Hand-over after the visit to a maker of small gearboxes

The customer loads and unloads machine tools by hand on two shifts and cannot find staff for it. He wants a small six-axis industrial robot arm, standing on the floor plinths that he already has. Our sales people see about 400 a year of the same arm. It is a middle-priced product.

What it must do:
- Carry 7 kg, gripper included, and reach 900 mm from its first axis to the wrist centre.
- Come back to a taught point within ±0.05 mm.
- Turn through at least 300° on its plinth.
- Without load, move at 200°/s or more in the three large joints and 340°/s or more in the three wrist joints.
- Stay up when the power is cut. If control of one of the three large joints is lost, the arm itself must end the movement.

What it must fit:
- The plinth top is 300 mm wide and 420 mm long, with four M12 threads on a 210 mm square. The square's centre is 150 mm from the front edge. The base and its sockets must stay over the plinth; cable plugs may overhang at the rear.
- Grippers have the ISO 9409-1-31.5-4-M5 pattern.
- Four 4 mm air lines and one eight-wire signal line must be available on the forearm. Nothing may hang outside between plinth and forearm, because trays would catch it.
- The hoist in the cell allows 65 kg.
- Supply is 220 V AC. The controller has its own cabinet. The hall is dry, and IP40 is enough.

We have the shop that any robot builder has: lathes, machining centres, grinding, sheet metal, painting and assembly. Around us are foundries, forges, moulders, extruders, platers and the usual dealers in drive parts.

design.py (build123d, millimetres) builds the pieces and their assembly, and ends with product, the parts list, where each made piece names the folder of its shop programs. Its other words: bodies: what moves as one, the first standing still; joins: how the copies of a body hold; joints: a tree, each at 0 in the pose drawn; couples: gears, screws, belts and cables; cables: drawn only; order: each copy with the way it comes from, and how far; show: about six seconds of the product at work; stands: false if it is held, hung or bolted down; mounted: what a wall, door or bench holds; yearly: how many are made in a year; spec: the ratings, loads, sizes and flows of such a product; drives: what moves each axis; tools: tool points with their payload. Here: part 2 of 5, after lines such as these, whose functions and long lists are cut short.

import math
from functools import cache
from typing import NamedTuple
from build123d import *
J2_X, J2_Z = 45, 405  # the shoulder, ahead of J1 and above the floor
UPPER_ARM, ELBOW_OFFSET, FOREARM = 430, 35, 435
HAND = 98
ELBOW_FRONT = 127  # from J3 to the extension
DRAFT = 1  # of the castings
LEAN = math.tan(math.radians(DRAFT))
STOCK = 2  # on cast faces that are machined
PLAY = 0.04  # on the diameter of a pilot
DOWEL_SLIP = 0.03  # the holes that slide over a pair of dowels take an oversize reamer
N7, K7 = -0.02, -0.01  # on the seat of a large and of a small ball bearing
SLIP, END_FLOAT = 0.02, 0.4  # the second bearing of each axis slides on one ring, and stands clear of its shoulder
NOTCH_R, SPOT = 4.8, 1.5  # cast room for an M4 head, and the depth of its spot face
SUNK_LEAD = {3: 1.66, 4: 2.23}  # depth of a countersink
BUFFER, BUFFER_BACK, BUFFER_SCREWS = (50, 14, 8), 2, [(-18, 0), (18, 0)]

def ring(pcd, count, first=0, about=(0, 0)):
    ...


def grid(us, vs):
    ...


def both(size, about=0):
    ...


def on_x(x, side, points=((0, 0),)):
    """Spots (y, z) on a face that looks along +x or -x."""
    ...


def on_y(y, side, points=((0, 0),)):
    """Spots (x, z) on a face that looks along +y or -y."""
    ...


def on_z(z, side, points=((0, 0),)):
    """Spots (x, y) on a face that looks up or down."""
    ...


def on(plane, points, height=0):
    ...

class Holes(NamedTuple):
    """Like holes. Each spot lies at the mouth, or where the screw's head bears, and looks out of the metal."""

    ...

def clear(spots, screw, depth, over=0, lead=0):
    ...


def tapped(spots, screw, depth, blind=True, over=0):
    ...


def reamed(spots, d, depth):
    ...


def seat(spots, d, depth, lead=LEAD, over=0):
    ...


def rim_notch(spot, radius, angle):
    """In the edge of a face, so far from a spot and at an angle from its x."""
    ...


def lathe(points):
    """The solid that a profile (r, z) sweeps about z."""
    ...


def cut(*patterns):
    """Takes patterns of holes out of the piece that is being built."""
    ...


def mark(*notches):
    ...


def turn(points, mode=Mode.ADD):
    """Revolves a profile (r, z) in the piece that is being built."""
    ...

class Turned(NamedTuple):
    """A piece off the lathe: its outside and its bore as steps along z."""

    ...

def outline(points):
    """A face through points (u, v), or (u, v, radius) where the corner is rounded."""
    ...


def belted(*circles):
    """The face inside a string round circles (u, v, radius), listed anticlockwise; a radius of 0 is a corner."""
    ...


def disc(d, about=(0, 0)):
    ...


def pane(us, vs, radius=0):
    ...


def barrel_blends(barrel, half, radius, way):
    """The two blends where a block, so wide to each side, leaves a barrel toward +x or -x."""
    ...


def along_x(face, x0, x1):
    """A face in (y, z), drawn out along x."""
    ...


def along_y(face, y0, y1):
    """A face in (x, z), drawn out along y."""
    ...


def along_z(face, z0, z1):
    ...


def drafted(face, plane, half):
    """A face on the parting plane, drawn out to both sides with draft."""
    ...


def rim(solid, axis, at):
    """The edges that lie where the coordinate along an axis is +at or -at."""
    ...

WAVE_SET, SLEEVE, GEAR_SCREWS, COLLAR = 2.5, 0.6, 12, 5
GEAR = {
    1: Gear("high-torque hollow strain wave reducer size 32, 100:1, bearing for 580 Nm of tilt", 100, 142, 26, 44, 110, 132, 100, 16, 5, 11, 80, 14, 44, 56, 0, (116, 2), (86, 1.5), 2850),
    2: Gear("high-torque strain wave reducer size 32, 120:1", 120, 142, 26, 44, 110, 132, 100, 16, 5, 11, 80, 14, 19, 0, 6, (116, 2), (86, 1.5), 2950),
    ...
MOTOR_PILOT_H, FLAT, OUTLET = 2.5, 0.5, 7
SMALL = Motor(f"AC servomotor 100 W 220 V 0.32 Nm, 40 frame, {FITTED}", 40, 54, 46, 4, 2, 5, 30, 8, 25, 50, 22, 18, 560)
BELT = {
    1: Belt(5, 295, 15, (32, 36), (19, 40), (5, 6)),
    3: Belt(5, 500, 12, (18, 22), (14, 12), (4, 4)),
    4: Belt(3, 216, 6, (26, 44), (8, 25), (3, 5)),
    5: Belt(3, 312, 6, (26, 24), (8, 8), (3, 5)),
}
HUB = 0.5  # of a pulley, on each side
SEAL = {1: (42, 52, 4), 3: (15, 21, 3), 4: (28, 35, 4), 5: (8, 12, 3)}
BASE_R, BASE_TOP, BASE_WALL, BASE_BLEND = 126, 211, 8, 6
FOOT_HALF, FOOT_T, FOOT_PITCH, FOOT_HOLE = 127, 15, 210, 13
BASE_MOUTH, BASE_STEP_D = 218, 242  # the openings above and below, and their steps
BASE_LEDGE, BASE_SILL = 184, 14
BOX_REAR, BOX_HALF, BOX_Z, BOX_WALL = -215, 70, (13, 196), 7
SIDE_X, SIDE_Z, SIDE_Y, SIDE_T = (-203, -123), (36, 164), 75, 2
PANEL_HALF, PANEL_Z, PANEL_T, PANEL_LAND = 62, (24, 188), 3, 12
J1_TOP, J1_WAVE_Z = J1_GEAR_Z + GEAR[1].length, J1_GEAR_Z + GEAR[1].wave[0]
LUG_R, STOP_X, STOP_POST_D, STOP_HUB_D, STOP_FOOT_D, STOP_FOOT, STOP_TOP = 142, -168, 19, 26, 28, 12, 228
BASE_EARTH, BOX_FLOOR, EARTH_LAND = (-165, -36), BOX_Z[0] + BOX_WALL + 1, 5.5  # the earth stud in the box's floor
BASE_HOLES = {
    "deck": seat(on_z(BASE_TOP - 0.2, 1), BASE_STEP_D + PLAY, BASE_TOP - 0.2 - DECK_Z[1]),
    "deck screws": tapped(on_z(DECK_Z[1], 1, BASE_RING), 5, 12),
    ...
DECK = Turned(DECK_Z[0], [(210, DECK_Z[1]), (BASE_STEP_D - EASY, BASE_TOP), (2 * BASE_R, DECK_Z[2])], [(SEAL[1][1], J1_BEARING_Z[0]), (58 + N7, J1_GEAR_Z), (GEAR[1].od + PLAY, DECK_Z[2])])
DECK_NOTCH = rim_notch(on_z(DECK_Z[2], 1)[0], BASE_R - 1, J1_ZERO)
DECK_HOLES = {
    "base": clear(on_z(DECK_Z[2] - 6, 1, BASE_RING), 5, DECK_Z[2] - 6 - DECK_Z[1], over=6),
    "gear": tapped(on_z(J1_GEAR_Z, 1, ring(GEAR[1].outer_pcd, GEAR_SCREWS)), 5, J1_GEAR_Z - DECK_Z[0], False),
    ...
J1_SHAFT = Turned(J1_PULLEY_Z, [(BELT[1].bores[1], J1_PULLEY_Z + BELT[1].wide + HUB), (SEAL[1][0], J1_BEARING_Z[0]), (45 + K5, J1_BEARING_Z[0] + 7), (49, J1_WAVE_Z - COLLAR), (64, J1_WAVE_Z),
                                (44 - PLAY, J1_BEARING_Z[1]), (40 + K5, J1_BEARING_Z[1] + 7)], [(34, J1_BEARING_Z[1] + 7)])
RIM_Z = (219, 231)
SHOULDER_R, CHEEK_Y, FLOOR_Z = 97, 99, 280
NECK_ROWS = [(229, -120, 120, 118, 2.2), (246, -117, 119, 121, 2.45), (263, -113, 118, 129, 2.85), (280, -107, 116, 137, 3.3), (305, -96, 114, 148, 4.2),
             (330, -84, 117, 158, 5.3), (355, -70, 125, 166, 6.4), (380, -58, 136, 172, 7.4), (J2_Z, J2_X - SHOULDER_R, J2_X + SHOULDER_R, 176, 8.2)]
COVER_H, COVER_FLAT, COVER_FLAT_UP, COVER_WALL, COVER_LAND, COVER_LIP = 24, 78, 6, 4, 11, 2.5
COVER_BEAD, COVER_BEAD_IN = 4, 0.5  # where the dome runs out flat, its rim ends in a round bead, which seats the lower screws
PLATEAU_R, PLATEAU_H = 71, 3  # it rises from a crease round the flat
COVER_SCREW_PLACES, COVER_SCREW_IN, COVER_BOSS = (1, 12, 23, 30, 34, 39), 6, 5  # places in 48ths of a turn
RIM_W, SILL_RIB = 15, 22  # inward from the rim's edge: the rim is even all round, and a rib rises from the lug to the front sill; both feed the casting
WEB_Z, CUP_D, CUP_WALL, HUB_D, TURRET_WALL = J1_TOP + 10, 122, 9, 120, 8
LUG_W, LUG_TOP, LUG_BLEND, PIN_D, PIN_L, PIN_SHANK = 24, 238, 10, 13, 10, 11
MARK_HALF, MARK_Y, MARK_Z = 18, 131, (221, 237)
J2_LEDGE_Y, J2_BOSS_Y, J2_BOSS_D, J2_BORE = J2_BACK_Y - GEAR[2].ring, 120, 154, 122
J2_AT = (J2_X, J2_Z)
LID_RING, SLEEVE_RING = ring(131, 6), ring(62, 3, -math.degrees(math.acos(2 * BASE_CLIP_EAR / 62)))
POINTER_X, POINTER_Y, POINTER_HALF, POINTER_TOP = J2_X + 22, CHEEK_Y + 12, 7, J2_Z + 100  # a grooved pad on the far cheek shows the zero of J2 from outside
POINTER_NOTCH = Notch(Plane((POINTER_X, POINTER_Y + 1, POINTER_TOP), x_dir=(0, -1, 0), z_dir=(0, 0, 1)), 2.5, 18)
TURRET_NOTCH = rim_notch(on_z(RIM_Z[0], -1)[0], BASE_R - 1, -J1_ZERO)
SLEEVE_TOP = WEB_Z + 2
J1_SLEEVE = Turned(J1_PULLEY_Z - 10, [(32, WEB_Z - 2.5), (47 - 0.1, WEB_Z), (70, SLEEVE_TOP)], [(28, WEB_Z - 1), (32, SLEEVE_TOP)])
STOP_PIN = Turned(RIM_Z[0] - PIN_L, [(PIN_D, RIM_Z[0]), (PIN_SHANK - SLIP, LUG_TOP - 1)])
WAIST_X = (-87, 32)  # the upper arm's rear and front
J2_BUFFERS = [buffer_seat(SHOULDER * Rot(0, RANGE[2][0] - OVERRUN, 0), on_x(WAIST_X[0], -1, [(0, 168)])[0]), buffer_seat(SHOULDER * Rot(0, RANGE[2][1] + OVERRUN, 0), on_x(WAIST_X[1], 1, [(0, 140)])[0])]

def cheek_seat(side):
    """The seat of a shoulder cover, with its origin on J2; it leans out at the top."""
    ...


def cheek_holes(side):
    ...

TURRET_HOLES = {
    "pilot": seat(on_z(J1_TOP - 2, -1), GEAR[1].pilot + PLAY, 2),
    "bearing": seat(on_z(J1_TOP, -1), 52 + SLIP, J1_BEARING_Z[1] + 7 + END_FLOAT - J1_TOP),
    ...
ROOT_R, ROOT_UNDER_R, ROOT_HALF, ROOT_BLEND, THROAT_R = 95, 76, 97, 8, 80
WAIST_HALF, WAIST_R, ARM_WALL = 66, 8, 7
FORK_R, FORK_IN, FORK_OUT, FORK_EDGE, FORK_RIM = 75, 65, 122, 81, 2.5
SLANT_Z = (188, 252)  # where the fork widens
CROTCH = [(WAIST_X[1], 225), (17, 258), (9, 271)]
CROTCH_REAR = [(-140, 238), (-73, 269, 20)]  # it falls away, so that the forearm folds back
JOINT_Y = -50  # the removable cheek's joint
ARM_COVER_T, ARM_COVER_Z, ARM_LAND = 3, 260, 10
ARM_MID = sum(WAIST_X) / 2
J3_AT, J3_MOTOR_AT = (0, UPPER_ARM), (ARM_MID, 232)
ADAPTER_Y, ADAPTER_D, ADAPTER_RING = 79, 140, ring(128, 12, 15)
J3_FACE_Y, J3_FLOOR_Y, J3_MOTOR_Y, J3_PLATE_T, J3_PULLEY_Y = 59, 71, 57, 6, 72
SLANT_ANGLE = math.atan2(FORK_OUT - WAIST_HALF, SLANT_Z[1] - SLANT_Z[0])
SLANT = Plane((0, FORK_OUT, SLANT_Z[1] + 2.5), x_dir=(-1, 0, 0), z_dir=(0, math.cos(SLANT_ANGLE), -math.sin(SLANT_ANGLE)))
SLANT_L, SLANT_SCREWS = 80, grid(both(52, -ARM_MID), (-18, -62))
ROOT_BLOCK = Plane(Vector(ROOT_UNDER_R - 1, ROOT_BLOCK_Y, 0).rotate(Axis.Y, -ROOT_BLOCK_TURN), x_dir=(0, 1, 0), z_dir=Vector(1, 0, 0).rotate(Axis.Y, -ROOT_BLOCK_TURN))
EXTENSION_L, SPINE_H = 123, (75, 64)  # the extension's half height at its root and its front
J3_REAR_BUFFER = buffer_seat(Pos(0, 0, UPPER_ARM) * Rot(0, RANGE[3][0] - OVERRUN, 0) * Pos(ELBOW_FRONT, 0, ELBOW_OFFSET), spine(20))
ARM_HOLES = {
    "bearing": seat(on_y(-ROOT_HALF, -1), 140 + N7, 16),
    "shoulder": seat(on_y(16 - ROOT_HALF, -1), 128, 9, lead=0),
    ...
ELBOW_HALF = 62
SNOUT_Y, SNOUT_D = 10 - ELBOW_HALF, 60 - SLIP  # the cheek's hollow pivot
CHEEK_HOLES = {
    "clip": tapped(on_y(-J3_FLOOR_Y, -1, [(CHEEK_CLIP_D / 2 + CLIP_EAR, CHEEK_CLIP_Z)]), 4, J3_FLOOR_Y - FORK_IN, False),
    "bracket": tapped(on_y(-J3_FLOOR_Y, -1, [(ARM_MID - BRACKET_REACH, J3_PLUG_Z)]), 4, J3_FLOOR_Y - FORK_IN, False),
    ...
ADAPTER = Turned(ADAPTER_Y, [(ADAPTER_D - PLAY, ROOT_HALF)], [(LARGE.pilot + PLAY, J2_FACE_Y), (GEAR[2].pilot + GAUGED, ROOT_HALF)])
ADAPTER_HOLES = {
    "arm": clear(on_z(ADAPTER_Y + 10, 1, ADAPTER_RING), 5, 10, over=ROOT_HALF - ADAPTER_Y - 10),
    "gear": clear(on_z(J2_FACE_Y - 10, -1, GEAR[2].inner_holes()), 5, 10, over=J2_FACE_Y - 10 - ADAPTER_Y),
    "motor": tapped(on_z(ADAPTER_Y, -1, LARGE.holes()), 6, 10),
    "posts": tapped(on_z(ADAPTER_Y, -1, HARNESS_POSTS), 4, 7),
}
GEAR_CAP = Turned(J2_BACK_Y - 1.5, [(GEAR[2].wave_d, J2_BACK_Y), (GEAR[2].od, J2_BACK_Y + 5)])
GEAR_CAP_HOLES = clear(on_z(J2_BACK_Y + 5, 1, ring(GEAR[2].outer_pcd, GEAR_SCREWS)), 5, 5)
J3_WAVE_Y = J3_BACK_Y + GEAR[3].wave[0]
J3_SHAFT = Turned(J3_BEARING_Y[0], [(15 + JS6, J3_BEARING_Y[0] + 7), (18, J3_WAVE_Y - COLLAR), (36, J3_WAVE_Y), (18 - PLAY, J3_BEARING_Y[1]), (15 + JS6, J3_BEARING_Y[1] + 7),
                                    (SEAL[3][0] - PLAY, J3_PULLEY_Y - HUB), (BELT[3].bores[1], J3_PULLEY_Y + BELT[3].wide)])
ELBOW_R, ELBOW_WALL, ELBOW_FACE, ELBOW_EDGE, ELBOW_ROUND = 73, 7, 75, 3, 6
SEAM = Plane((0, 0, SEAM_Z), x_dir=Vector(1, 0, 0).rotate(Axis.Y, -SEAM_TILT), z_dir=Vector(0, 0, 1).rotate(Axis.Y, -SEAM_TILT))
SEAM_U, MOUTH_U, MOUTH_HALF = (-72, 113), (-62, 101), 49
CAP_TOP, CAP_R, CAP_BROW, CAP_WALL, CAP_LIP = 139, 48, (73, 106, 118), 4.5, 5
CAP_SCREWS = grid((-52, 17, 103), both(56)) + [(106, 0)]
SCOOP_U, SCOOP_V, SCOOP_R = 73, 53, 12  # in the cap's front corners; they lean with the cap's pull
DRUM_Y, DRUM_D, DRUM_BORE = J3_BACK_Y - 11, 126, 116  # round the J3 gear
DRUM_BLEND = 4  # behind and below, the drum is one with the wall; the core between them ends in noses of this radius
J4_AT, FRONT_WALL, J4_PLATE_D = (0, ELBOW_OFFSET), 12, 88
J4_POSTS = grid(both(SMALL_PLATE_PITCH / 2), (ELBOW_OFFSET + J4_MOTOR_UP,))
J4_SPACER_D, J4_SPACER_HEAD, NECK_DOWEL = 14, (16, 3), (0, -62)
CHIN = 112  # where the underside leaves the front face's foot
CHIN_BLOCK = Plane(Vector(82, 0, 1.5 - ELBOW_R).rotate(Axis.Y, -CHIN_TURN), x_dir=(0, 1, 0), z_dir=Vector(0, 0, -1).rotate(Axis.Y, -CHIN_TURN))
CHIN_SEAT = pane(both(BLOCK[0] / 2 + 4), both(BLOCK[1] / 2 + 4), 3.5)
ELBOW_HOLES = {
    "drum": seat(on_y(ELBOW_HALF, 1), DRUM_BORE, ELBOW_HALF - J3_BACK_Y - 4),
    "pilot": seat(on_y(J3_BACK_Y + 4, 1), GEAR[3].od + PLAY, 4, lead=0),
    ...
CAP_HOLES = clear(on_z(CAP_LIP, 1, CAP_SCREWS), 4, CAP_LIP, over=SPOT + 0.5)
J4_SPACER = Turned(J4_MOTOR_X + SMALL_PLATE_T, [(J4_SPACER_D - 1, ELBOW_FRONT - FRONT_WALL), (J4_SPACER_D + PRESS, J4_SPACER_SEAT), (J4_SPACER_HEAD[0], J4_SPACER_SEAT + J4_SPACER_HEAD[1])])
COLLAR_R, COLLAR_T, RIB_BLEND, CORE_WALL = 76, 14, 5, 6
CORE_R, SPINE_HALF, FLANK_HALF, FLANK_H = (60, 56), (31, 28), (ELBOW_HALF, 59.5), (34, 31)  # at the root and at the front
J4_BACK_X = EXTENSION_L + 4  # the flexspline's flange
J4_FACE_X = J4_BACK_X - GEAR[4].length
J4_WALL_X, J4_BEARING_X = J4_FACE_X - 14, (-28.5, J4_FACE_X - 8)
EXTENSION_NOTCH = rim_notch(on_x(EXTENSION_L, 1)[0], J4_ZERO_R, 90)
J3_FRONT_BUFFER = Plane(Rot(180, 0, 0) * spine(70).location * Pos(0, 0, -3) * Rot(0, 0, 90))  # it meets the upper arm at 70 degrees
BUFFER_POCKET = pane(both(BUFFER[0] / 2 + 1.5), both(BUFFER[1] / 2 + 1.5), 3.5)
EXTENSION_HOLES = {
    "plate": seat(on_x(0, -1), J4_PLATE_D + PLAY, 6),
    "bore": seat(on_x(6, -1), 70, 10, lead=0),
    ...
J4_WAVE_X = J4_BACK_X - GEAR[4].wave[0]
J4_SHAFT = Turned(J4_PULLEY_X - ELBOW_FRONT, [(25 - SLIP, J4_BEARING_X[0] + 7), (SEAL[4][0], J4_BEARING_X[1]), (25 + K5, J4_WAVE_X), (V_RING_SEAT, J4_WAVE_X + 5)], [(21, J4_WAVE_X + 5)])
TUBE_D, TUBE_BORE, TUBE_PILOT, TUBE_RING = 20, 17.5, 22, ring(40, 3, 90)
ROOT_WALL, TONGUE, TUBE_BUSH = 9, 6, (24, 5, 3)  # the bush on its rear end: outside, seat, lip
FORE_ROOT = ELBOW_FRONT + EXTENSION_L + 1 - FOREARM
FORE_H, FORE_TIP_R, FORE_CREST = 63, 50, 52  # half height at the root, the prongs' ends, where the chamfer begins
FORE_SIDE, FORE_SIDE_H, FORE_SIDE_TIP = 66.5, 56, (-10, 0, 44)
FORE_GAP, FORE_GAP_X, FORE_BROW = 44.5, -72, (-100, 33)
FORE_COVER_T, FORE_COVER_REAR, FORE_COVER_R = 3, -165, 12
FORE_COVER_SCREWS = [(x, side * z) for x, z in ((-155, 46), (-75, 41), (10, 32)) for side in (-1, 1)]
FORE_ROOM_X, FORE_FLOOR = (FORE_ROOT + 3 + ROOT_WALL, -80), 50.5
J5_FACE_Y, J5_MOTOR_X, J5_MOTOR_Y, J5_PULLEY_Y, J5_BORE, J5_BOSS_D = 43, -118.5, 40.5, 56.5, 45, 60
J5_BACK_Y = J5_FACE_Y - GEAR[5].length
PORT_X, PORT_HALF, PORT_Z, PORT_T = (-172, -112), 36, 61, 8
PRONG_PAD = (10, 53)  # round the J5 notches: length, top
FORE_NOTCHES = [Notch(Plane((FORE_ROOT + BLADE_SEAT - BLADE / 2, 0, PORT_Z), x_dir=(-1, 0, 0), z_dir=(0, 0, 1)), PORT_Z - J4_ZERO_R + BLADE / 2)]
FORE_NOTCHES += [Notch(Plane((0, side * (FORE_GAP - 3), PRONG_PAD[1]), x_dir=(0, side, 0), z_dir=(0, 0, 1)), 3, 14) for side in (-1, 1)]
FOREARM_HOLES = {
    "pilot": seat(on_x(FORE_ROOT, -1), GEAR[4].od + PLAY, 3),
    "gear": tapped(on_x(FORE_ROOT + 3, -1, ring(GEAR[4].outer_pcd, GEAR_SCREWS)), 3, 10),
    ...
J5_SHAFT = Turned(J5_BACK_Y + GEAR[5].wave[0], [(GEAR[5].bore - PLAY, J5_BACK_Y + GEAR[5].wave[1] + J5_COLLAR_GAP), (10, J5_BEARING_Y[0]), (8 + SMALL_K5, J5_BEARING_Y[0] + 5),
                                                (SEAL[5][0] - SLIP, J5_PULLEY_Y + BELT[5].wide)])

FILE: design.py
# ---------------------------------------------------------------- wrist and J6, from the wrist centre
WRIST_R, WRIST_HALF, NOSE_X, NOSE_HALF, NOSE_H, NOSE_T = 49.5, J5_FACE_Y, 49, 35, 37, 8
TUNNEL_Y, TUNNEL_H = (-31, 22), 22.5  # for the J6 motor
NOSE_SCREWS, NOSE_DOWELS = grid(both(29), both(31)), [(-17, 32), (17, -32)]
WRIST_RIB = (-62, 7, 3)  # across the underside: angle, width, height
WRIST_NOTCHES = [rim_notch(on_y(side * WRIST_HALF, side)[0], WRIST_R - 0.5, -90 * side) for side in (-1, 1)]
NOSE_NOTCH, WRIST_EARTH = rim_notch(on_x(NOSE_X + NOSE_T, 1)[0], NOSE_H - 0.5, 90), (-25.5, 0)
J5_RING = [p for p in ring(GEAR[5].outer_pcd, GEAR_SCREWS, 15) if abs(p[1]) > TUNNEL_H]
J6_NAME, J6_RATIO, J6_GRAMS = "high-torque housed cup strain wave reducer size 14, 50:1", 50, 520
J6_X = NOSE_X + NOSE_T
J6_OD, J6_RING_L, J6_NOSE_D, J6_NOSE_L, J6_SPIGOT, J6_SPIGOT_L, J6_OUT_D, J6_OUT_L, J6_WAVE_D = 73, 23, 56, 29, 38, 3.5, 31, 30.5, 34
J6_RING = ring(65, 8, 22.5)
J6_OUT_RING = ring(23, 6, 30)
WRIST_HOLES = {
    "gear": seat(on_y(WRIST_HALF, 1), GEAR[5].od + PLAY, WRIST_HALF - J5_BACK_Y),
    "gear screws": tapped(on_y(J5_BACK_Y, 1, J5_RING), 3, 9, False),
    "bearing": seat(on_y(-WRIST_HALF, -1), 37 + K7, 7),
    "shoulder": seat(on_y(7 - WRIST_HALF, -1), 33, 2.5, lead=0),
    "nose": tapped(on_x(NOSE_X, 1, NOSE_SCREWS), 4, 9),
    "dowels": reamed(on_x(NOSE_X, 1, NOSE_DOWELS), 3, 5),
}
NOSE_HOLES = {
    "spigot": seat(on_x(J6_X, 1), J6_SPIGOT + PLAY, J6_SPIGOT_L + 0.2),
    "motor": seat(on_x(NOSE_X, -1), SMALL.pilot + PLAY, NOSE_T - J6_SPIGOT_L - 0.2),
    "earth": tapped(on_x(J6_X, 1, [WRIST_EARTH]), 4, NOSE_T, False),
    "wrist": clear(on_x(J6_X, 1, NOSE_SCREWS), 4, NOSE_T),
    "gear": tapped(on_x(J6_X, 1, J6_RING), 4, NOSE_T, False),
    "motor screws": tapped(on_x(J6_X, 1, ring(SMALL.pcd, 4, 45)), 4, NOSE_T, False),
    "dowels": reamed(on_x(NOSE_X, -1, NOSE_DOWELS), 3 + DOWEL_SLIP, 4),
}
# The gear's screws would break into the tool's pilot, so they hold a hub, and the flange is screwed to its rim. By friction alone the two faces bear 40 and 63 Nm.
HUB_BACK, HUB_FLOOR, HUB_PILOT, FLANGE_D, FLANGE_COLLAR = J6_X + J6_OUT_L, 4, 35, 57, 3
HUB_FRONT = HUB_BACK + HUB_FLOOR
HUB_RIM = HUB_FRONT - 1.5
FLANGE_RING, FLANGE_DOWELS = ring(48, 8, 22.5), ring(48, 2)
FLANGE_HUB = Turned(HUB_BACK - 1.2, [(FLANGE_D, HUB_RIM), (HUB_PILOT, HUB_FRONT)], [(J6_OUT_D + PLAY, HUB_BACK), (12, HUB_FRONT)])
HUB_HOLES = {
    "gear": clear(on_z(HUB_FRONT, 1, J6_OUT_RING), 4, HUB_FLOOR, lead=SUNK_LEAD[4]),
    "flange": tapped(on_z(HUB_RIM, 1, FLANGE_RING), 3, HUB_RIM - FLANGE_HUB.start, False),
    "dowels": Holes(on_z(HUB_RIM, 1, FLANGE_DOWELS), "ream", 3, HUB_RIM - FLANGE_HUB.start),
}
# The tool face is ISO 9409-1-31.5-4-M5; its recess is free down to the hub, whose screws are countersunk.
FLANGE = Turned(HUB_RIM, [(FLANGE_D, HUB_RIM + FLANGE_COLLAR), (40, HAND)], [(HUB_PILOT + PLAY, HUB_FRONT + 0.1), (20, HAND)])
FLANGE_HOLES = {
    "tool": tapped(on_z(HAND, 1, ring(31.5, 4, 45)), 5, HAND - HUB_RIM, False),
    "pin": Holes(on_z(HAND, 1, ring(31.5, 1, 90)), "ream", 5, HAND - HUB_RIM, lead=0.3),
    "hub": clear(on_z(HUB_RIM + FLANGE_COLLAR, 1, FLANGE_RING), 3, FLANGE_COLLAR, lead=SUNK_LEAD[3]),
    "dowels": Holes(on_z(HUB_RIM, -1, FLANGE_DOWELS), "ream", 3 + DOWEL_SLIP, FLANGE_COLLAR, lead=0.3),
}


# ---------------------------------------------------------------- castings: the skin as cast, the rooms that cores leave, then the machining
def slab(x=(-999, 999), y=(-999, 999), z=(-999, 999)):
    return Solid.make_box(x[1] - x[0], y[1] - y[0], z[1] - z[0], Plane((x[0], y[0], z[0])))


def beyond(plane):
    """All that lies over a plane."""
    return along_z(pane(both(400), both(400)), 0, 300).moved(plane.location)


@cache
def base_skin():
    low, high = -STOCK - LEAN * FOOT_HALF, FOOT_T + LEAN * FOOT_HALF / 2
    foot = drafted(pane(both(FOOT_HALF + LEAN * FOOT_HALF), (low, high)), Plane.XZ, FOOT_HALF)
    box = drafted(pane((BOX_REAR - STOCK - 1, -60), (BOX_Z[0], BOX_Z[1] + STOCK + 1)), Plane.XZ, BOX_HALF)
    blend = outline([(BASE_R - 9, 9), (BASE_R + 2 * BASE_BLEND, 9), (BASE_R + 2 * BASE_BLEND, FOOT_T - 2), (BASE_R, FOOT_T - 2, BASE_BLEND + 2), (BASE_R, 40), (BASE_R - 9, 40)])
    with BuildPart() as skin:
        add(along_z(disc(2 * BASE_R), 5, BASE_TOP + 9) & drafted(pane(both(200), (0, BASE_TOP + STOCK + 2.5)), Plane.XZ, 130))
        add(foot.fillet(5, [e for e in rim(foot, "Y", FOOT_HALF) if e.length < 50]))
        add(Solid.revolve(blend.moved(Plane.XZ.location), 360, Axis.Z) & drafted(pane(both(FOOT_HALF + 1), (0, 60)), Plane.XZ, FOOT_HALF - 0.5))
        add(box.fillet(4, [e for e in rim(box, "Y", BOX_HALF) if (e @ 0.5).Z > 150 or (e @ 0.5).X < BOX_REAR]))
        add([along_z(blend, BOX_Z[0] + 2, BOX_Z[1] + STOCK) for blend in barrel_blends(BASE_R, BOX_HALF, BASE_BLEND, -1)])
        add(drafted(pane(both((SIDE_X[1] - SIDE_X[0]) / 2 + 2, sum(SIDE_X) / 2), (SIDE_Z[0] - 2, SIDE_Z[1] + 2), 6), Plane.XZ, SIDE_Y + STOCK))
    return skin.part


@cache
def base_rooms():
    with BuildPart() as rooms:
        add(along_z(disc(BASE_MOUTH), -10, BASE_TOP + 10))
        barrel = along_z(disc(2 * (BASE_R - BASE_WALL)), BASE_SILL, BASE_LEDGE)
        add(barrel)
        box = slab((BOX_REAR + 12, -90), both(BOX_HALF - BOX_WALL), (BOX_FLOOR, BASE_LEDGE))
        add(box.fillet(4, box.edges().filter_by(Axis.X)))
        add(along_y(pane((SIDE_X[0] + 11, SIDE_X[1] - 11), (SIDE_Z[0] + 11, SIDE_Z[1] - 11), 6), *both(SIDE_Y + 10)))
        add(along_x(pane(both(PANEL_HALF - PANEL_LAND), (PANEL_Z[0] + PANEL_LAND, PANEL_Z[1] - PANEL_LAND), 6), BOX_REAR - 10, BOX_REAR + 20))
    return rooms.part


def make_base():
    with BuildPart() as base:
        add(base_skin())
        add(base_rooms(), mode=Mode.SUBTRACT)
        add(slab((BOX_REAR, 200), z=(0, BASE_TOP - 0.2)), mode=Mode.INTERSECT)
        for y in ((SIDE_Y, 99), (-99, -SIDE_Y)):
            add(slab((-220, SIDE_X[1] + 4), y, (SIDE_Z[0] - 4, SIDE_Z[1] + 4)), mode=Mode.SUBTRACT)
        add(along_z(pane((-220, -60), both(BOX_HALF + 2 * BASE_BLEND)), BOX_Z[1], BASE_TOP) - along_z(disc(2 * BASE_R + 1), 0, 300), mode=Mode.SUBTRACT)
        cut(*BASE_HOLES.values())
    return base.part


def neck_halves(z, rear, front, half, fullness, wall=0):
    """The front and the rear half of a section of the turret: full like a cushion, and leaning in from the parting at y = 0."""
    edges, middle = [], (rear + front) / 2
    for way in (1, -1):
        for side in (1, -1):
            a, b, points = (front - rear) / 2 - wall, half - wall, []
            for k in range(9):
                c, s = math.cos(k * math.pi / 16), math.sin(k * math.pi / 16)
                r = (abs(c) ** fullness + s**fullness) ** (-1 / fullness)
                points.append(Vector(middle + way * (a - 1.3 * LEAN * b * r * s) * r * c, side * b * r * s, z))
            ways = [Vector(-way * 1.3 * LEAN * b, side * b, 0) * 0.2, Vector(-way * a, 0, 0) * 0.2]
            edges.append(Edge.make_spline(points, ways, parameters=list(range(9)), scale=False))
    return edges


@cache
def turret_body(stock=0):
    """Neck and shoulder barrel, between the covers' seats."""
    neck = Solid.make_loft([Wire(neck_halves(*row)) for row in NECK_ROWS])
    a, b = neck_halves(*NECK_ROWS[-1])[:2]
    head = Solid.revolve(Face(Wire([a, b, Edge.make_line(a @ 1, b @ 1)])), 180, Axis((J2_X, 0, J2_Z), (0, -1, 0)))
    return neck.fuse(head).cut(*[beyond(cheek_seat(side).offset(stock)) for side in (-1, 1)]).solid()


@cache
def seam():
    """The near cover's outline in its seat: a point every 7.5 degrees round J2."""
    plane = cheek_seat(-1)
    face = min(turret_body().faces(), key=lambda f: (f.normal_at() - plane.z_dir).length + abs(plane.to_local_coords(f.center()).Z))
    points = [plane.to_local_coords(p) for p in face.outer_wire().positions([k / 720 for k in range(720)])]
    turn_of = lambda p: math.degrees(math.atan2(p.Y, p.X))
    nearest = lambda turn: sorted(points, key=lambda p: abs((turn_of(p) - turn + 180) % 360 - 180))[0]
    return [Vector(nearest(7.5 * k).length, 0).rotate(Axis.Z, 7.5 * k) for k in range(48)]


def inset(points, by):
    return [p + (points[(k + 1) % len(points)] - points[k - 1]).normalized().rotate(Axis.Z, 90) * by for k, p in enumerate(points)]


def cover_screws(side):
    edge = inset(seam(), COVER_SCREW_IN)
    return [(-side * round(p.X, 1), round(p.Y, 1)) for p in (edge[k] for k in COVER_SCREW_PLACES)]


@cache
def turret_skin(stock=0):
    with BuildPart() as skin:
        add(turret_body(stock))
        turn([(0, RIM_Z[0] - 9), (BASE_R, RIM_Z[0] - 9), (BASE_R, RIM_Z[1]), (BASE_R - 14, RIM_Z[1] + 9), (0, RIM_Z[1] + 9)])
        lug = [belted((LUG_R, 0, LUG_W / 2), (100, 0, LUG_W / 2)), *barrel_blends(BASE_R - 5, LUG_W / 2, LUG_BLEND, 1)]
        add([along_z(face, RIM_Z[0] - 9, LUG_TOP + 1) & drafted(pane((0, 200), (0, LUG_TOP)), Plane.XZ, 30) for face in lug])
        for side in (-1, 1):
            pad = pane(both(MARK_HALF + 0.3), (MARK_Z[0] - 0.3, MARK_Z[1] + 0.3), 4)
            add(drafted(pad, Plane.XZ.offset(-side * (MARK_Y - 16)), 16))
        pointer = pane(both(POINTER_HALF, POINTER_X), (POINTER_TOP - 16, POINTER_TOP), 1.5)
        add(drafted(pointer, Plane.XZ.offset(1 - CHEEK_Y), POINTER_Y - CHEEK_Y + 1) & slab(y=(CHEEK_Y - 1, 200)))
        add(drafted(pane(both(200), (RIM_Z[0] - STOCK - 2.5, 600)), Plane.XZ, 200), mode=Mode.INTERSECT)
    return skin.part


POCKET = [(J2_X, J2_Z, 79), (-12, 318, 50), (12, 304, 46), (50, 345, 48)]  # behind a shoulder cover
DUCT, DUCT_HALF = outline([(-62, 270), (-110, 318), (-110, 270)]), 20  # leads the harness into the near cheek


def over_buffer(plane):
    """The cast step in which a buffer lies."""
    return along_z(pane(both(BUFFER[0] / 2 + 2), both(BUFFER[1] / 2 + 4), 3), 0, BUFFER[2] + 2).moved(plane.location)


@cache
def turret_rooms():
    gap = slab(both(200), both(CHEEK_Y), (FLOOR_Z, 560))
    with BuildPart() as rooms:
        add(Solid.make_loft([Wire(neck_halves(z, *row[1:], TURRET_WALL + 1)) for z, row in zip((RIM_Z[0] - 10, 246, 263, FLOOR_Z - TURRET_WALL), NECK_ROWS)], ruled=True))
        add(slab(y=both(111)), mode=Mode.INTERSECT)
        turn([(BASE_R - RIM_W, RIM_Z[0] - 12), (BASE_R, RIM_Z[0] - 12), (BASE_R, RIM_Z[1] + RIM_W), (BASE_R - RIM_W, RIM_Z[1])], Mode.SUBTRACT)
        add([along_z(disc(CUP_D + 2 * CUP_WALL), J1_TOP + 4, 300), along_z(disc(HUB_D), J1_TOP - 2 - STOCK, 300)], mode=Mode.SUBTRACT)
        for x in both(80):  # bosses of the lifting threads
            add([along_y(belted((x, 245, 8), (x, 280, 8)), side * 76, side * 130) for side in (-1, 1)], mode=Mode.SUBTRACT)
        add([along_z(pane(both(BUFFER[0] / 2 + 2), both(BUFFER[1] / 2), 3), -14, 0).moved(plane.location) for plane in J2_BUFFERS], mode=Mode.SUBTRACT)
        add(slab((BASE_R - SILL_RIB, BASE_R), both(LUG_W / 2), (RIM_Z[1], FLOOR_Z)), mode=Mode.SUBTRACT)
        add([over_buffer(plane) for plane in J2_BUFFERS])
        add(gap.fillet(5, gap.edges().filter_by(Axis.X).group_by(Axis.Z)[0]) - along_x(DUCT, *both(DUCT_HALF + 6)))
        add(along_x(DUCT, *both(DUCT_HALF)).moved(Pos(0, -5, -5)) & slab(y=(-111, 0)))
        add([along_z(disc(CUP_D), WEB_Z + STOCK, FLOOR_Z + 5), along_z(disc(47 - 2 * STOCK), RIM_Z[0] - 10, FLOOR_Z)])
        add(along_y(pane(both(24), (WEB_Z + STOCK - 1, FLOOR_Z - TURRET_WALL + 1), 6), -111.5, 4 - CUP_D / 2))  # the harness's window
        add(along_y(disc(J2_BORE - 2 * STOCK, J2_AT), *both(130)))
        for side in (-1, 1):
            under_rim = along_y(belted(*[(x, z, r + 5) for x, z, r in POCKET]), side * (CHEEK_Y + TURRET_WALL), side * 160) - beyond(cheek_seat(side).offset(-13))
            deep = under_rim + along_y(belted(*POCKET), side * (CHEEK_Y + TURRET_WALL), side * 130)
            add(deep - along_y(disc(J2_BOSS_D, J2_AT), *both(J2_BOSS_Y)) - slab(z=(0, FLOOR_Z)))
            add(along_y(belted(*POCKET), side * J2_BOSS_Y, side * 160))
            add(along_y(disc(GEAR[2].od - 2 * STOCK, J2_AT), side * (J2_LEDGE_Y + STOCK), side * 130))
    return rooms.part

def make_turret():
    with BuildPart() as turret:
        add(turret_skin())
        add(turret_rooms(), mode=Mode.SUBTRACT)
        add([slab(z=(0, RIM_Z[0])), along_z(disc(HUB_D + 4), 0, J1_TOP - 2)], mode=Mode.SUBTRACT)
        cut(*TURRET_HOLES.values())
        mark(TURRET_NOTCH, POINTER_NOTCH)
        for side in (-1, 1):
            cut(*cheek_holes(side).values(), tapped(on(cheek_seat(side), cover_screws(side)), 4, 9))
    return turret.part


def dome(wall=0, land=0, below=0):
    """The shoulder cover's outside, or its inside: from the seam up to the round flat and its plateau."""
    foot, sections = inset(seam(), land), []
    for t in (0, 0.14, 0.28, 0.42, 0.56, 0.7, 0.85, 1):
        points = []
        for k, p in enumerate(foot):
            way, middle = Vector(1, 0).rotate(Axis.Z, 7.5 * k), Vector(0, COVER_FLAT_UP)
            steep = min(1, (90 / p.length) ** 6)
            rise, bead = 7 + 9 * steep - wall, (Vector(0, 0, COVER_BEAD) - way * COVER_BEAD_IN) * (1 - steep if t else 0)
            poles = [p + bead + Vector(0, 0, -below), p * 0.99 + Vector(0, 0, rise), middle + way * (COVER_FLAT + 9 - wall / 2) + Vector(0, 0, COVER_H - wall - 2), middle + way * (COVER_FLAT - wall / 2) + Vector(0, 0, COVER_H - wall)]
            q = sum((pole * (math.comb(3, i) * t**i * (1 - t) ** (3 - i)) for i, pole in enumerate(poles)), Vector())
            apart = min(abs((k - screw + 24) % 48 - 24) for screw in COVER_SCREW_PLACES)  # inside, the wall swells to a boss at each screw
            over = max(0, math.hypot(q.X, q.Y) - (p.length - COVER_BOSS + 2 * apart**2)) if wall else 0
            points.append(q - Vector(q.X, q.Y).normalized() * over)
        sections.append(Wire([Edge.make_spline(points, periodic=True, parameters=list(range(len(points) + 1)))]))
    return Solid.make_loft(sections) + Solid.make_cone(COVER_FLAT - 0.5 - 1.5 * wall, PLATEAU_R - 1.5 * wall, PLATEAU_H, Plane((0, COVER_FLAT_UP - wall, COVER_H - wall)))


def notch(at, way, floor, height):
    """Room for a screw's head, open toward way; it is cast, and its floor spot-faced."""
    far = (at[0] + 25 * way[0], at[1] + 25 * way[1])
    return Solid.extrude_taper(belted((*at, NOTCH_R), (*far, NOTCH_R)).moved(Pos(0, 0, floor + SPOT)), (0, 0, height), -1.2 * DRAFT)


@cache
def cover_skin():
    return dome(below=STOCK).cut(*[notch(p, tuple(Vector(p).normalized()), COVER_LIP, COVER_H) for p in cover_screws(-1)])


@cache
def cover_room():
    return dome(COVER_WALL, COVER_LAND, STOCK + 0.5)


def cover_holes(side):
    return clear(on_z(COVER_LIP, 1, cover_screws(side)), 4, COVER_LIP, over=SPOT + 0.5)


@cache
def make_shoulder_cover_near():
    with BuildPart() as cover:
        add(cover_skin())
        add(cover_room(), mode=Mode.SUBTRACT)
        split(bisect_by=Plane.XY)
        cut(cover_holes(-1))
    return cover.part


def make_shoulder_cover_far():
    with BuildPart() as cover:
        add(make_shoulder_cover_near())
        mirror(about=Plane.YZ, mode=Mode.REPLACE)
    return cover.part


def root_outline(wall=0):
    """The arm's root: as high as the turret's cheeks, and relieved underneath."""
    with BuildSketch() as root:
        add(belted((0, 0, ROOT_UNDER_R - wall), (ROOT_R + 2 - wall, -10, 0), (ROOT_R + 2 - wall, 99, 0), (wall - ROOT_R - 2, 99, 0), (wall - ROOT_R - 2, -10, 0)))
        Circle(ROOT_R - wall, mode=Mode.INTERSECT)
    return root.face()


def fork_outline(wall=0, low=SLANT_Z[0] - 10):
    rear, front = WAIST_X[0] + wall, WAIST_X[1] - wall
    with BuildSketch() as fork:
        add(belted((*J3_AT, FORK_R - wall), (rear, 295, 0), (rear, 250, 0), (front, 250, 0)))
        add(pane((rear, front), (low, 251))) if low < 250 else add(pane(both(200), (0, low)), mode=Mode.SUBTRACT)
    return fork.face()


def waist_outline(wall=0, top=SLANT_Z[0] + 8):
    rear, front, r = WAIST_X[0] + wall, WAIST_X[1] - wall, THROAT_R + wall
    centre = Vector(WAIST_X[1] + THROAT_R, math.sqrt((ROOT_R + THROAT_R - 0.5) ** 2 - (WAIST_X[1] + THROAT_R) ** 2))
    toe = centre - centre.normalized() * r
    with BuildSketch() as waist:
        with BuildLine():
            Polyline(toe, (0, 0), (rear, 0), (rear, top), (front, top), (front, centre.Y))
            RadiusArc((front, centre.Y), toe, -r)
        make_face()
    return waist.face()


def fork_relief(spared=FORK_R + 0.3):
    """The chamfer along the front of the far cheek's inner face; it spares a radius round J3."""
    front = lambda z: WAIST_X[1] + (z - 250) * 0.28
    low, high = 266, UPPER_ARM - 20
    points = [(front(z) + dx, y, z) for z in (low, high) for dx, y in ((-30, FORK_IN - 1), (5, FORK_EDGE + 2), (5, 40), (-30, 40))]
    return ConvexPolyhedron(points + [(WAIST_X[1] + 1, y, CROTCH[0][1] + 1) for y in (40, -JOINT_Y)], mode=Mode.PRIVATE) - along_y(disc(2 * spared, J3_AT), 0, 200)


@cache
def arm_skin():
    """Root, waist and both cheeks, drafted from the plane of the two axes."""
    out, grow = FORK_OUT + STOCK + 2, (STOCK + 2) / math.tan(SLANT_ANGLE)
    waist = along_y(waist_outline(), -99, 99) & drafted(pane(both(WAIST_HALF), (-50, 300)), Plane.YZ, 120)
    waist = waist.fillet(WAIST_R, [e for e in waist.edges() if abs((e @ 0).Y - (e @ 1).Y) < 9 and abs((e @ 0.5).X) > 30 and 90 < (e @ 0.5).Z < SLANT_Z[0]])
    half = [(WAIST_HALF - 12, SLANT_Z[0] - 12 / math.tan(SLANT_ANGLE)), (out, SLANT_Z[1] + grow), (out, 540)]
    fork = along_y(fork_outline(low=100), -140, 140) & drafted(outline(half + [(-y, z) for y, z in half[::-1]]), Plane.YZ, 120)
    fork = fork.fillet(5, [e for e in fork.edges() if abs((e @ 0).Y - (e @ 1).Y) > 40 and 30 < abs((e @ 0).Z - (e @ 1).Z) and (e @ 0.5).Z < SLANT_Z[1] and abs((e @ 0.5).X) > 30])
    gap = along_y(outline([(60, CROTCH[0][1] - 45), (140, 560), (-140, 560), *CROTCH_REAR, (*CROTCH[2], 16), CROTCH[1]]), *both(FORK_IN + 3))
    gap = gap.fillet(16, rim(gap, "Y", FORK_IN + 3)) & drafted(pane(both(FORK_IN + 2.4), (0, 600)), Plane.YZ.offset(-140), 140).fuse(drafted(pane(both(FORK_IN + 2.4), (0, 600)), Plane.YZ.offset(140), 140))
    blend = outline([(60, 0), (ROOT_R - 1, 0), (ROOT_R + ROOT_BLEND + 2, WAIST_HALF - 3), (ROOT_R + ROOT_BLEND + 2, WAIST_HALF - 1.6), (ROOT_R - 0.2, WAIST_HALF - 1.6, ROOT_BLEND + 1), (ROOT_R - 0.2, 80), (60, 80)])
    blend = Solid.revolve(blend, 84, Axis.Y).rotate(Axis.Y, -142) & along_y(waist_outline(WAIST_R / 2), -99, 99)
    edge = lathe([(FORK_R - FORK_RIM - 2, FORK_IN - 2), (FORK_R + 2, FORK_IN - 2), (FORK_R + 2, FORK_IN + FORK_RIM + 2)]).moved(on_y(0, 1, [J3_AT])[0].location) & slab(z=(UPPER_ARM - 21, 600))
    with BuildPart() as skin:
        add(fork)
        add([gap, fork_relief(), fork_relief().mirror(Plane.XZ)], mode=Mode.SUBTRACT)
        add([edge, edge.mirror(Plane.XZ), over_buffer(J3_REAR_BUFFER)], mode=Mode.SUBTRACT)
        add(waist)
        add(along_y(root_outline(), -120, 120) & drafted(pane(both(ROOT_HALF + STOCK + 1.7), both(200)), Plane.YZ, 120))
        add([blend, blend.mirror(Plane.XZ)])
    return skin.part


def cheek_pocket(side, low):
    """Behind an arm cover."""
    pocket = along_y(fork_outline(ARM_LAND, low), J3_FLOOR_Y, 140) - fork_relief(FORK_R - ARM_WALL).moved(Pos(0, 6, 0))
    return pocket if side > 0 else pocket.mirror(Plane.XZ)


def motor_bay(half, low, inset=0, radius=8.5):
    """The room for the J3 motor under the fork's crotch."""
    rear, front, top, brow = ARM_MID - half + inset, ARM_MID + half - inset, BAY_TOP - inset, BAY_BROW - inset
    return outline([(rear, low + inset, radius), (front, low + inset, radius), (front, top - (front - brow) * 1.6, radius), (brow, top, radius), (rear, top, radius)])


J3_BOSS_D, BAY_LOW, BAY_TOP, BAY_BROW, WINDOW_LOW = 92, 199, 264.5, 1.5, 194
J3_PLATE_SEAT = motor_bay(48, BAY_LOW)
CHEEK_SIDE = slab(y=(-200, JOINT_Y), z=(SLANT_Z[0], 600))


@cache
def arm_rooms():
    with BuildPart() as rooms:
        add(along_y(root_outline(ARM_WALL + 1), 25 - ROOT_HALF, ADAPTER_Y - 14))
        add(along_y(disc(128 - 2 * STOCK), -ROOT_HALF - 10, 0))
        add(along_y(disc(116 - 2 * STOCK), 0, ROOT_HALF + 10))
        add([along_y(disc(140 - 2 * STOCK), -ROOT_HALF - 10, 16 - STOCK - ROOT_HALF), along_y(disc(ADAPTER_D - 2 * STOCK), ADAPTER_Y + STOCK, ROOT_HALF + 10)])
        waist = along_y(waist_outline(ARM_WALL, SLANT_Z[0] - 8), *both(WAIST_HALF - ARM_WALL - 1)) & slab(z=(40, 300))
        add(waist)
        add(slab(both(44, ARM_MID), (JOINT_Y + 7, J3_MOTOR_Y - 12), (SLANT_Z[0] - 12, 220)))
        add(along_y(motor_bay(43, WINDOW_LOW - 2), JOINT_Y - 10, J3_MOTOR_Y - 12))
        add(along_y(motor_bay(32, BAY_LOW, radius=4), 0, J3_MOTOR_Y + 5))
        add(along_y(J3_PLATE_SEAT, J3_MOTOR_Y + STOCK, 140))
        add(cheek_pocket(1, 252))
    return rooms.part


def slant_cut():
    return along_z(pane(both(120), (-SLANT_L - 2, 20)), 0, 30).moved(SLANT.location)


def make_upper_arm():
    with BuildPart() as arm:
        add(arm_skin())
        add(along_y(disc(J3_BOSS_D, J3_AT), J3_FACE_Y - 2, FORK_IN + 4))
        add([CHEEK_SIDE, slab(y=(FORK_OUT, 200)), slant_cut(), slab(y=(ROOT_HALF, 200), z=both(120)), slab(y=(-200, -ROOT_HALF), z=both(120))], mode=Mode.SUBTRACT)
        add(arm_rooms(), mode=Mode.SUBTRACT)
        add(along_y(J3_PLATE_SEAT, J3_MOTOR_Y, 140), mode=Mode.SUBTRACT)
        add(along_z(pane(both(18), both(40)), 0, 20).moved(ROOT_BLOCK.location), mode=Mode.SUBTRACT)
        cut(*ARM_HOLES.values())
    return arm.part


@cache
def cheek_rooms():
    under = outline([(-40, WINDOW_LOW), (-WAIST_HALF + 1, WINDOW_LOW), (-FORK_OUT + 9, SLANT_Z[1] + 1), (-FORK_OUT + 9, 280), (-40, 280)])
    with BuildPart() as rooms:
        add(along_x(under, *both(43, ARM_MID)))
        add(along_y(motor_bay(43, WINDOW_LOW), -200, 0).fuse(slab(y=(-200, -FORK_EDGE - 5))), mode=Mode.INTERSECT)
        add(cheek_pocket(-1, ARM_COVER_Z + ARM_LAND))
        add(along_y(disc(46, J3_AT), -80, -40))
    return rooms.part


def make_fork_cheek():
    with BuildPart() as cheek:
        add(arm_skin())
        add(slab(y=(-FORK_OUT, JOINT_Y), z=(SLANT_Z[0] + 0.3, 600)), mode=Mode.INTERSECT)
        add(lathe(Turned(-FORK_IN - 4, [(SNOUT_D + 5, -ELBOW_HALF - END_FLOAT), (SNOUT_D, SNOUT_Y)]).profile()).moved(on_y(0, 1, [J3_AT])[0].location))
        add(cheek_rooms(), mode=Mode.SUBTRACT)
        cut(*CHEEK_HOLES.values())
    return cheek.part


def elbow_outline(wall=0, stock=0):
    rear, top, low = SEAM.from_local_coords((SEAM_U[0] + wall, 0, stock - wall)), ELBOW_OFFSET + ELBOW_FACE, ELBOW_OFFSET - ELBOW_FACE
    brow = SEAM.from_local_coords((SEAM_U[1], 0, stock - wall))
    front = ELBOW_FRONT + stock if not wall else ELBOW_FRONT - FRONT_WALL
    with BuildSketch() as side:
        add(belted((0, 0, ELBOW_R - wall), (CHIN, low + wall * 1.05, 0), (CHIN, brow.Z - 3, 0), (rear.X, rear.Z, 0)))
        add(outline([(0, 0), (CHIN, low + wall * 1.05), (front, low + wall * 1.05), (front, top - wall), (brow.X, max(brow.Z, top - wall)), (rear.X, rear.Z)]))
    return side.face()


@cache
def elbow_skin():
    skin = drafted(elbow_outline(stock=STOCK + 1), Plane.XZ, ELBOW_HALF)
    under = [e for e in rim(skin, "Y", ELBOW_HALF) if (e @ 0.5).Z < 50 and (e @ 0.5).X < CHIN]
    skin = skin.chamfer(ELBOW_EDGE, None, under)
    return skin.fillet(ELBOW_ROUND, [e for e in rim(skin, "Y", ELBOW_HALF) if min((e @ t).X for t in (0, 1)) > ELBOW_FRONT])


@cache
def elbow_rooms():
    room = elbow_outline(ELBOW_WALL + 1)
    with BuildSketch() as beside_drum:  # where the core is thick enough to stand
        add(room)
        offset(amount=-DRUM_BLEND)
        Circle(DRUM_D / 2 + DRUM_BLEND, mode=Mode.SUBTRACT)
        offset(amount=DRUM_BLEND + 0.3)
    with BuildPart() as rooms:
        add(along_y(room, *both(ELBOW_HALF - ELBOW_WALL)))
        add(beyond(SEAM.offset(-13)), mode=Mode.SUBTRACT)
        add([slab((ELBOW_FRONT - 18, 200), y, z) for y in ((-99, -35), (35, 99)) for z in ((-99, 2), (68, 200))], mode=Mode.SUBTRACT)  # bosses of the extension's screws
        add(along_z(pane(MOUTH_U, both(MOUTH_HALF), 8), -16, 15).moved(SEAM.location))
        add([along_x(disc(J4_SPACER_D + 3, post), 90, ELBOW_FRONT - FRONT_WALL) for post in J4_POSTS])
        add([along_y(disc(DRUM_D), DRUM_Y, 99), along_y(disc(92), -99, SNOUT_Y + 4)], mode=Mode.SUBTRACT)
        add(along_y(disc(2 * ELBOW_R).cut(beside_drum.face()).face(), DRUM_Y, 99), mode=Mode.SUBTRACT)
        add([along_y(disc(72 - 2 * STOCK), -ELBOW_HALF - 10, -40), along_x(disc(J4_PLATE_D - 2 * STOCK, J4_AT), 100, ELBOW_FRONT + 15)])
    return rooms.part


def make_elbow_housing():
    with BuildPart() as housing:
        add(elbow_skin())
        add(elbow_rooms(), mode=Mode.SUBTRACT)
        add([beyond(SEAM), slab((ELBOW_FRONT, 200))], mode=Mode.SUBTRACT)
        add(along_z(CHIN_SEAT, 0, 20).moved(CHIN_BLOCK.location), mode=Mode.SUBTRACT)
        cut(*ELBOW_HOLES.values())
    return housing.part


def cap_body(wall=0):
    rear, front = (SEAM.from_local_coords((u, 0, -STOCK - wall)) for u in (SEAM_U[0] + 1.6 + wall, SEAM_U[1] - wall))
    side = outline([(rear.X, rear.Z), (front.X, front.Z), (CAP_BROW[1] - wall, CAP_BROW[2] - wall / 2), (CAP_BROW[0] - wall / 3, CAP_TOP - wall, 10 - wall), (rear.X + 2, CAP_TOP - wall, CAP_R - wall)])
    half = ELBOW_HALF - wall
    body = along_y(side, -99, 99) & along_x(outline([(-half - 0.3, 55), (half + 0.3, 55), (half - 2.2, 150), (2.2 - half, 150)]), -99, 150)
    edges = [e for e in body.edges() if abs((e @ 0).Y - (e @ 1).Y) < 9 and SEAM.to_local_coords(e @ 0.5).Z > 10 and (e @ 0.5).X < CAP_BROW[1] - 6]
    return body.fillet(7 - wall, edges).moved(SEAM.location.inverse())


def scoops(wall=0):
    return [pane((SCOOP_U - wall, 150), vs, SCOOP_R + wall) for vs in ((SCOOP_V - wall, 99), (-99, wall - SCOOP_V))]


@cache
def cap_skin():
    corners = [Solid.extrude_taper(face.moved(Pos(0, 0, CAP_LIP + SPOT)), (0, 0, 70), -1.2 * DRAFT) for face in scoops()]
    return cap_body().cut(*corners).cut(*[notch((u, v), (0, math.copysign(1, v)) if v else (1, 0), CAP_LIP, 70) for u, v in CAP_SCREWS])


@cache
def cap_room():
    r = NOTCH_R + CAP_WALL + 0.5
    bosses = [belted((u, v, r), (u + 3 * math.copysign(r, u - 20) * (abs(u) > 50), v * 1.5, r)) for u, v in CAP_SCREWS]
    return cap_body(CAP_WALL).cut(*[along_z(boss, -20, 90) for boss in bosses + scoops(CAP_WALL + 0.5)])


def make_elbow_cap():
    with BuildPart() as cap:
        add(cap_skin())
        add(cap_room(), mode=Mode.SUBTRACT)
        split(bisect_by=Plane.XY)
        cut(CAP_HOLES)
    return cap.part


def tapered(sizes, x):
    return sizes[0] + (sizes[1] - sizes[0]) * x / EXTENSION_L


def rib(halves, heights, x0, x1, radius, wall=0):
    sections = [pane(both(tapered(halves, x) - wall), both(tapered(heights, x) - wall), radius) for x in (x0, x1)]
    return Solid.make_loft([s.moved(Plane.YZ.offset(x).location).outer_wire() for s, x in zip(sections, (x0, x1))], ruled=True)


@cache
def extension_skin():
    x0, x1 = -STOCK, EXTENSION_L + STOCK
    with BuildPart() as skin:
        add(Solid.make_cone(tapered(CORE_R, x0), tapered(CORE_R, x1), x1 - x0, Plane.YZ.offset(x0)))
        add([rib(SPINE_HALF, SPINE_H, x0, x1, 4), rib(FLANK_HALF, FLANK_H, x0, x1, 4)])
        on_core = lambda p: abs(math.hypot(p.Y, p.Z) - tapered(CORE_R, p.X)) < 0.01
        fillet([e for e in skin.edges() if e.length > EXTENSION_L and on_core(e @ 0.5) and min(abs((e @ 0.5).Y), abs((e @ 0.5).Z)) > 20], RIB_BLEND)
        add(Solid.make_cone(COLLAR_R, COLLAR_R - 1, COLLAR_T - x0, Plane.YZ.offset(x0)) & rib((ELBOW_HALF - 0.3, ELBOW_HALF - 4), (ELBOW_FACE - 0.4, ELBOW_FACE - 14), x0, x1, 4))
    return skin.part


@cache
def extension_rooms():
    x0, x1 = 16, J4_WALL_X - STOCK
    with BuildPart() as rooms:
        add(Solid.make_cone(tapered(CORE_R, x0) - CORE_WALL, tapered(CORE_R, x1) - CORE_WALL, x1 - x0, Plane.YZ.offset(x0)))
        add(rib(SPINE_HALF, SPINE_H, x0, x1, 4, wall=8))
        add(along_z(pane(both(BUFFER[0] / 2 + 2), both(BUFFER[1] / 2 + 2), 3), -8, 0).moved(J3_FRONT_BUFFER.location), mode=Mode.SUBTRACT)
        add([along_x(disc(70 - 2 * STOCK), -10, 20), along_x(disc(SEAL[4][1] - 2 * STOCK), 20, EXTENSION_L), along_x(disc(94 - 2 * STOCK), J4_FACE_X + 1.5 + STOCK, EXTENSION_L + 10)])
    return rooms.part


def make_extension():
    with BuildPart() as extension:
        add(extension_skin())
        add(extension_rooms(), mode=Mode.SUBTRACT)
        add(slab((0, EXTENSION_L)), mode=Mode.INTERSECT)
        add(along_z(BUFFER_POCKET, 0, 10).moved(J3_FRONT_BUFFER.location), mode=Mode.SUBTRACT)
        cut(*EXTENSION_HOLES.values())
        mark(EXTENSION_NOTCH)
    return extension.part


def fore_outline(height, tip, root=FORE_ROOT - STOCK - 1.2):
    return belted(tip, (root, height, 0), (root, -height, 0))


def fore_cover_outline(land=0):
    half = FORE_SIDE_H - 1.5 - FORE_COVER_R
    x = FORE_COVER_REAR + FORE_COVER_R
    return belted((*FORE_SIDE_TIP[:2], FORE_SIDE_TIP[2] - land), (x, half, FORE_COVER_R - land), (x, -half, FORE_COVER_R - land))


def fore_pocket_outline():
    with BuildSketch() as pocket:
        add(fore_cover_outline(5))
        for x, z in FORE_COVER_SCREWS:
            add(belted((x, z, 4), (x * 1.1 if x > 0 else x, z * 1.5, 9)), mode=Mode.SUBTRACT)
    return pocket.face()


@cache
def forearm_skin():
    crest, side = fore_outline(FORE_H, (0, 0, FORE_TIP_R), -200), fore_outline(FORE_SIDE_H, FORE_SIDE_TIP, -200)
    sections = [(side, -FORE_SIDE), (crest, -FORE_CREST), (crest, FORE_CREST), (side, FORE_SIDE)]
    brow = outline([(FORE_GAP_X + 0.6, 0), (FORE_GAP_X, FORE_BROW[1]), (FORE_BROW[0] - 8, FORE_H + 6), (99, 99), (99, -99), (FORE_BROW[0] - 8, -FORE_H - 6), (FORE_GAP_X, -FORE_BROW[1])])
    width = outline([(FORE_GAP, 0), (FORE_GAP + 1.8, 99), (-FORE_GAP - 1.8, 99), (-FORE_GAP, 0), (-FORE_GAP - 1.8, -99), (FORE_GAP + 1.8, -99)])
    with BuildPart() as skin:
        add(Solid.make_loft([face.moved(Plane.XZ.offset(-y).location).outer_wire() for face, y in sections], ruled=True))
        add([drafted(pane(both(PRONG_PAD[0] / 2 + 1), (side * 30, side * (FORE_CREST + 1)), 2), Plane.XY, PRONG_PAD[1]) & slab(z=(40, 99)) for side in (-1, 1)])
        add(along_y(brow, -60, 60) & along_x(width, -150, 99), mode=Mode.SUBTRACT)
        add(drafted(pane((PORT_X[0] - 2, PORT_X[1] + 2), (-FORE_CREST + 0.5, PORT_HALF + 2), 4), Plane.XY, PORT_Z + STOCK) & slab(z=(0, 99)))
        add(drafted(pane((FORE_ROOT - STOCK - 1.2, 200), both(200)), Plane.XY, 99), mode=Mode.INTERSECT)
    return skin.part


J5_PLATE_SEAT = pane(both(26, J5_MOTOR_X), both(40), 7)


@cache
def forearm_rooms():
    pocket, root = fore_pocket_outline(), slab(FORE_ROOM_X)
    x0, x1 = FORE_ROOM_X
    room = outline([(x0, -54), (x1 - 24, -50), (x1, -28), (x1, 28), (x1 - 24, 50), (x0, 50)])
    with BuildPart() as rooms:
        add(along_y(room, 1 - FORE_CREST, J5_MOTOR_Y - 8))
        for side in (-1, 1):
            add(along_y(pocket, side * (FORE_FLOOR + STOCK), side * 80))
        add(along_y(pocket & room, -60, -40))
        add(along_y(pocket & room, J5_MOTOR_Y + STOCK, 60))
        add(along_y(pane((J5_MOTOR_X - 30, J5_MOTOR_X + 23), both(22), 5), 20, 50))
        add(along_z(pane((PORT_X[0] + 11, PORT_X[1] - 8), both(24), 5), 40, PORT_Z + 10))
    return rooms.part


def make_forearm():
    with BuildPart() as forearm:
        add(forearm_skin())
        add(along_y(disc(J5_BOSS_D), J5_FACE_Y, FORE_GAP + 2))
        add([slab((-300, FORE_ROOT)), slab(z=(PORT_Z, 99))], mode=Mode.SUBTRACT)
        add(forearm_rooms(), mode=Mode.SUBTRACT)
        add(along_y(J5_PLATE_SEAT, J5_MOTOR_Y, 80), mode=Mode.SUBTRACT)
        cut(*FOREARM_HOLES.values())
        mark(*FORE_NOTCHES)
    return forearm.part


@cache
def wrist_skin():
    with BuildPart() as skin:
        add(drafted(disc(2 * WRIST_R + 1), Plane.XZ, WRIST_HALF + STOCK))
        add(drafted(pane((0, NOSE_X + STOCK + 1), both(NOSE_H + 0.3)), Plane.XZ, NOSE_HALF))
        add(drafted(pane((40, WRIST_R + 0.5 + WRIST_RIB[2]), both(WRIST_RIB[1] / 2 + 0.7), 2).rotate(Axis.Z, WRIST_RIB[0]), Plane.XZ, WRIST_HALF + STOCK))
    return skin.part


@cache
def wrist_rooms():
    with BuildPart() as rooms:
        add(along_y(disc(2 * WRIST_R - 11), 9.5 - WRIST_HALF, J5_BACK_Y - 9))
        add(slab(x=(-99, NOSE_X - 13)), mode=Mode.INTERSECT)
        add(along_x(pane(TUNNEL_Y, both(TUNNEL_H), 4), -50, NOSE_X + 15) & along_y(belted((0, 0, WRIST_R - 4.5), (99, 0, WRIST_R - 4.5)), -50, 50))
        add(along_y(disc(33 - 2 * STOCK), -WRIST_HALF - 10, -20))
    return rooms.part


def make_wrist_body():
    with BuildPart() as wrist:
        add(wrist_skin())
        add(wrist_rooms(), mode=Mode.SUBTRACT)
        add(slab((-99, NOSE_X), both(WRIST_HALF)), mode=Mode.INTERSECT)
        cut(*WRIST_HOLES.values())
        mark(*WRIST_NOTCHES)
    return wrist.part


def flat(d, z0, z1):
    """What is milled off a shaft for a D-bore."""
    return slab((d / 2 - FLAT, d), both(d), (z0, z1))


def collar_holes(joint, z):
    return clear(on_z(z, 1, ring(GEAR[joint].wave_pcd, 4, 45)), 3, COLLAR)


J1_SHAFT_HOLES, J3_SHAFT_HOLES = collar_holes(1, J1_WAVE_Z), collar_holes(3, J3_WAVE_Y)
J3_SHAFT_THREAD, J5_SHAFT_THREAD = tapped(on_z(J3_SHAFT.outside[-1][1], 1), 5, 12), tapped(on_z(J5_SHAFT.start, -1), GEAR[5].end_screw, 7)
J4_SPACER_THREAD = tapped(on_z(J4_SPACER.start, -1), 4, 9)

J1_FLAT = (BELT[1].bores[1], J1_SHAFT.start, J1_SHAFT.outside[0][1])
J3_FLAT = (BELT[3].bores[1], J3_PULLEY_Y - HUB, J3_PULLEY_Y + BELT[3].wide)
J4_FLATS = [(25, J4_SHAFT.start, J4_SHAFT.start + BELT[4].wide + HUB), (25, J4_BEARING_X[1] + 7, J4_WAVE_X)]
J5_FLATS = [(GEAR[5].bore - PLAY, J5_SHAFT.start, J5_SHAFT.outside[0][1]), (8, J5_PULLEY_Y - HUB, J5_PULLEY_Y + BELT[5].wide)]
SLEEVE_HOLES = clear(on_z(SLEEVE_TOP, 1, SLEEVE_RING), 3, SLEEVE_TOP - WEB_Z)
TONGUE_CUT = slab((-TUBE_D, 0), both(TUBE_D), (J4_BACK_X + ROOT_WALL, J4_BACK_X + ROOT_WALL + TONGUE))


def turned(shape, holes=(), flats=(), notches=()):
    with BuildPart() as piece:
        turn(shape.profile())
        for size in flats:
            add(flat(*size), mode=Mode.SUBTRACT)
        cut(*holes)
        mark(*notches)
    return piece.part


def make_j1_plate():
    return turned(DECK, DECK_HOLES.values(), notches=[DECK_NOTCH])


def make_j1_shaft():
    return turned(J1_SHAFT, [J1_SHAFT_HOLES], [J1_FLAT])


def make_j1_sleeve():
    return turned(J1_SLEEVE, [SLEEVE_HOLES])


def make_stop_pin():
    return turned(STOP_PIN)


def make_j2_motor_adapter():
    return turned(ADAPTER, ADAPTER_HOLES.values())


def make_j2_gear_cap():
    return turned(GEAR_CAP, [GEAR_CAP_HOLES])
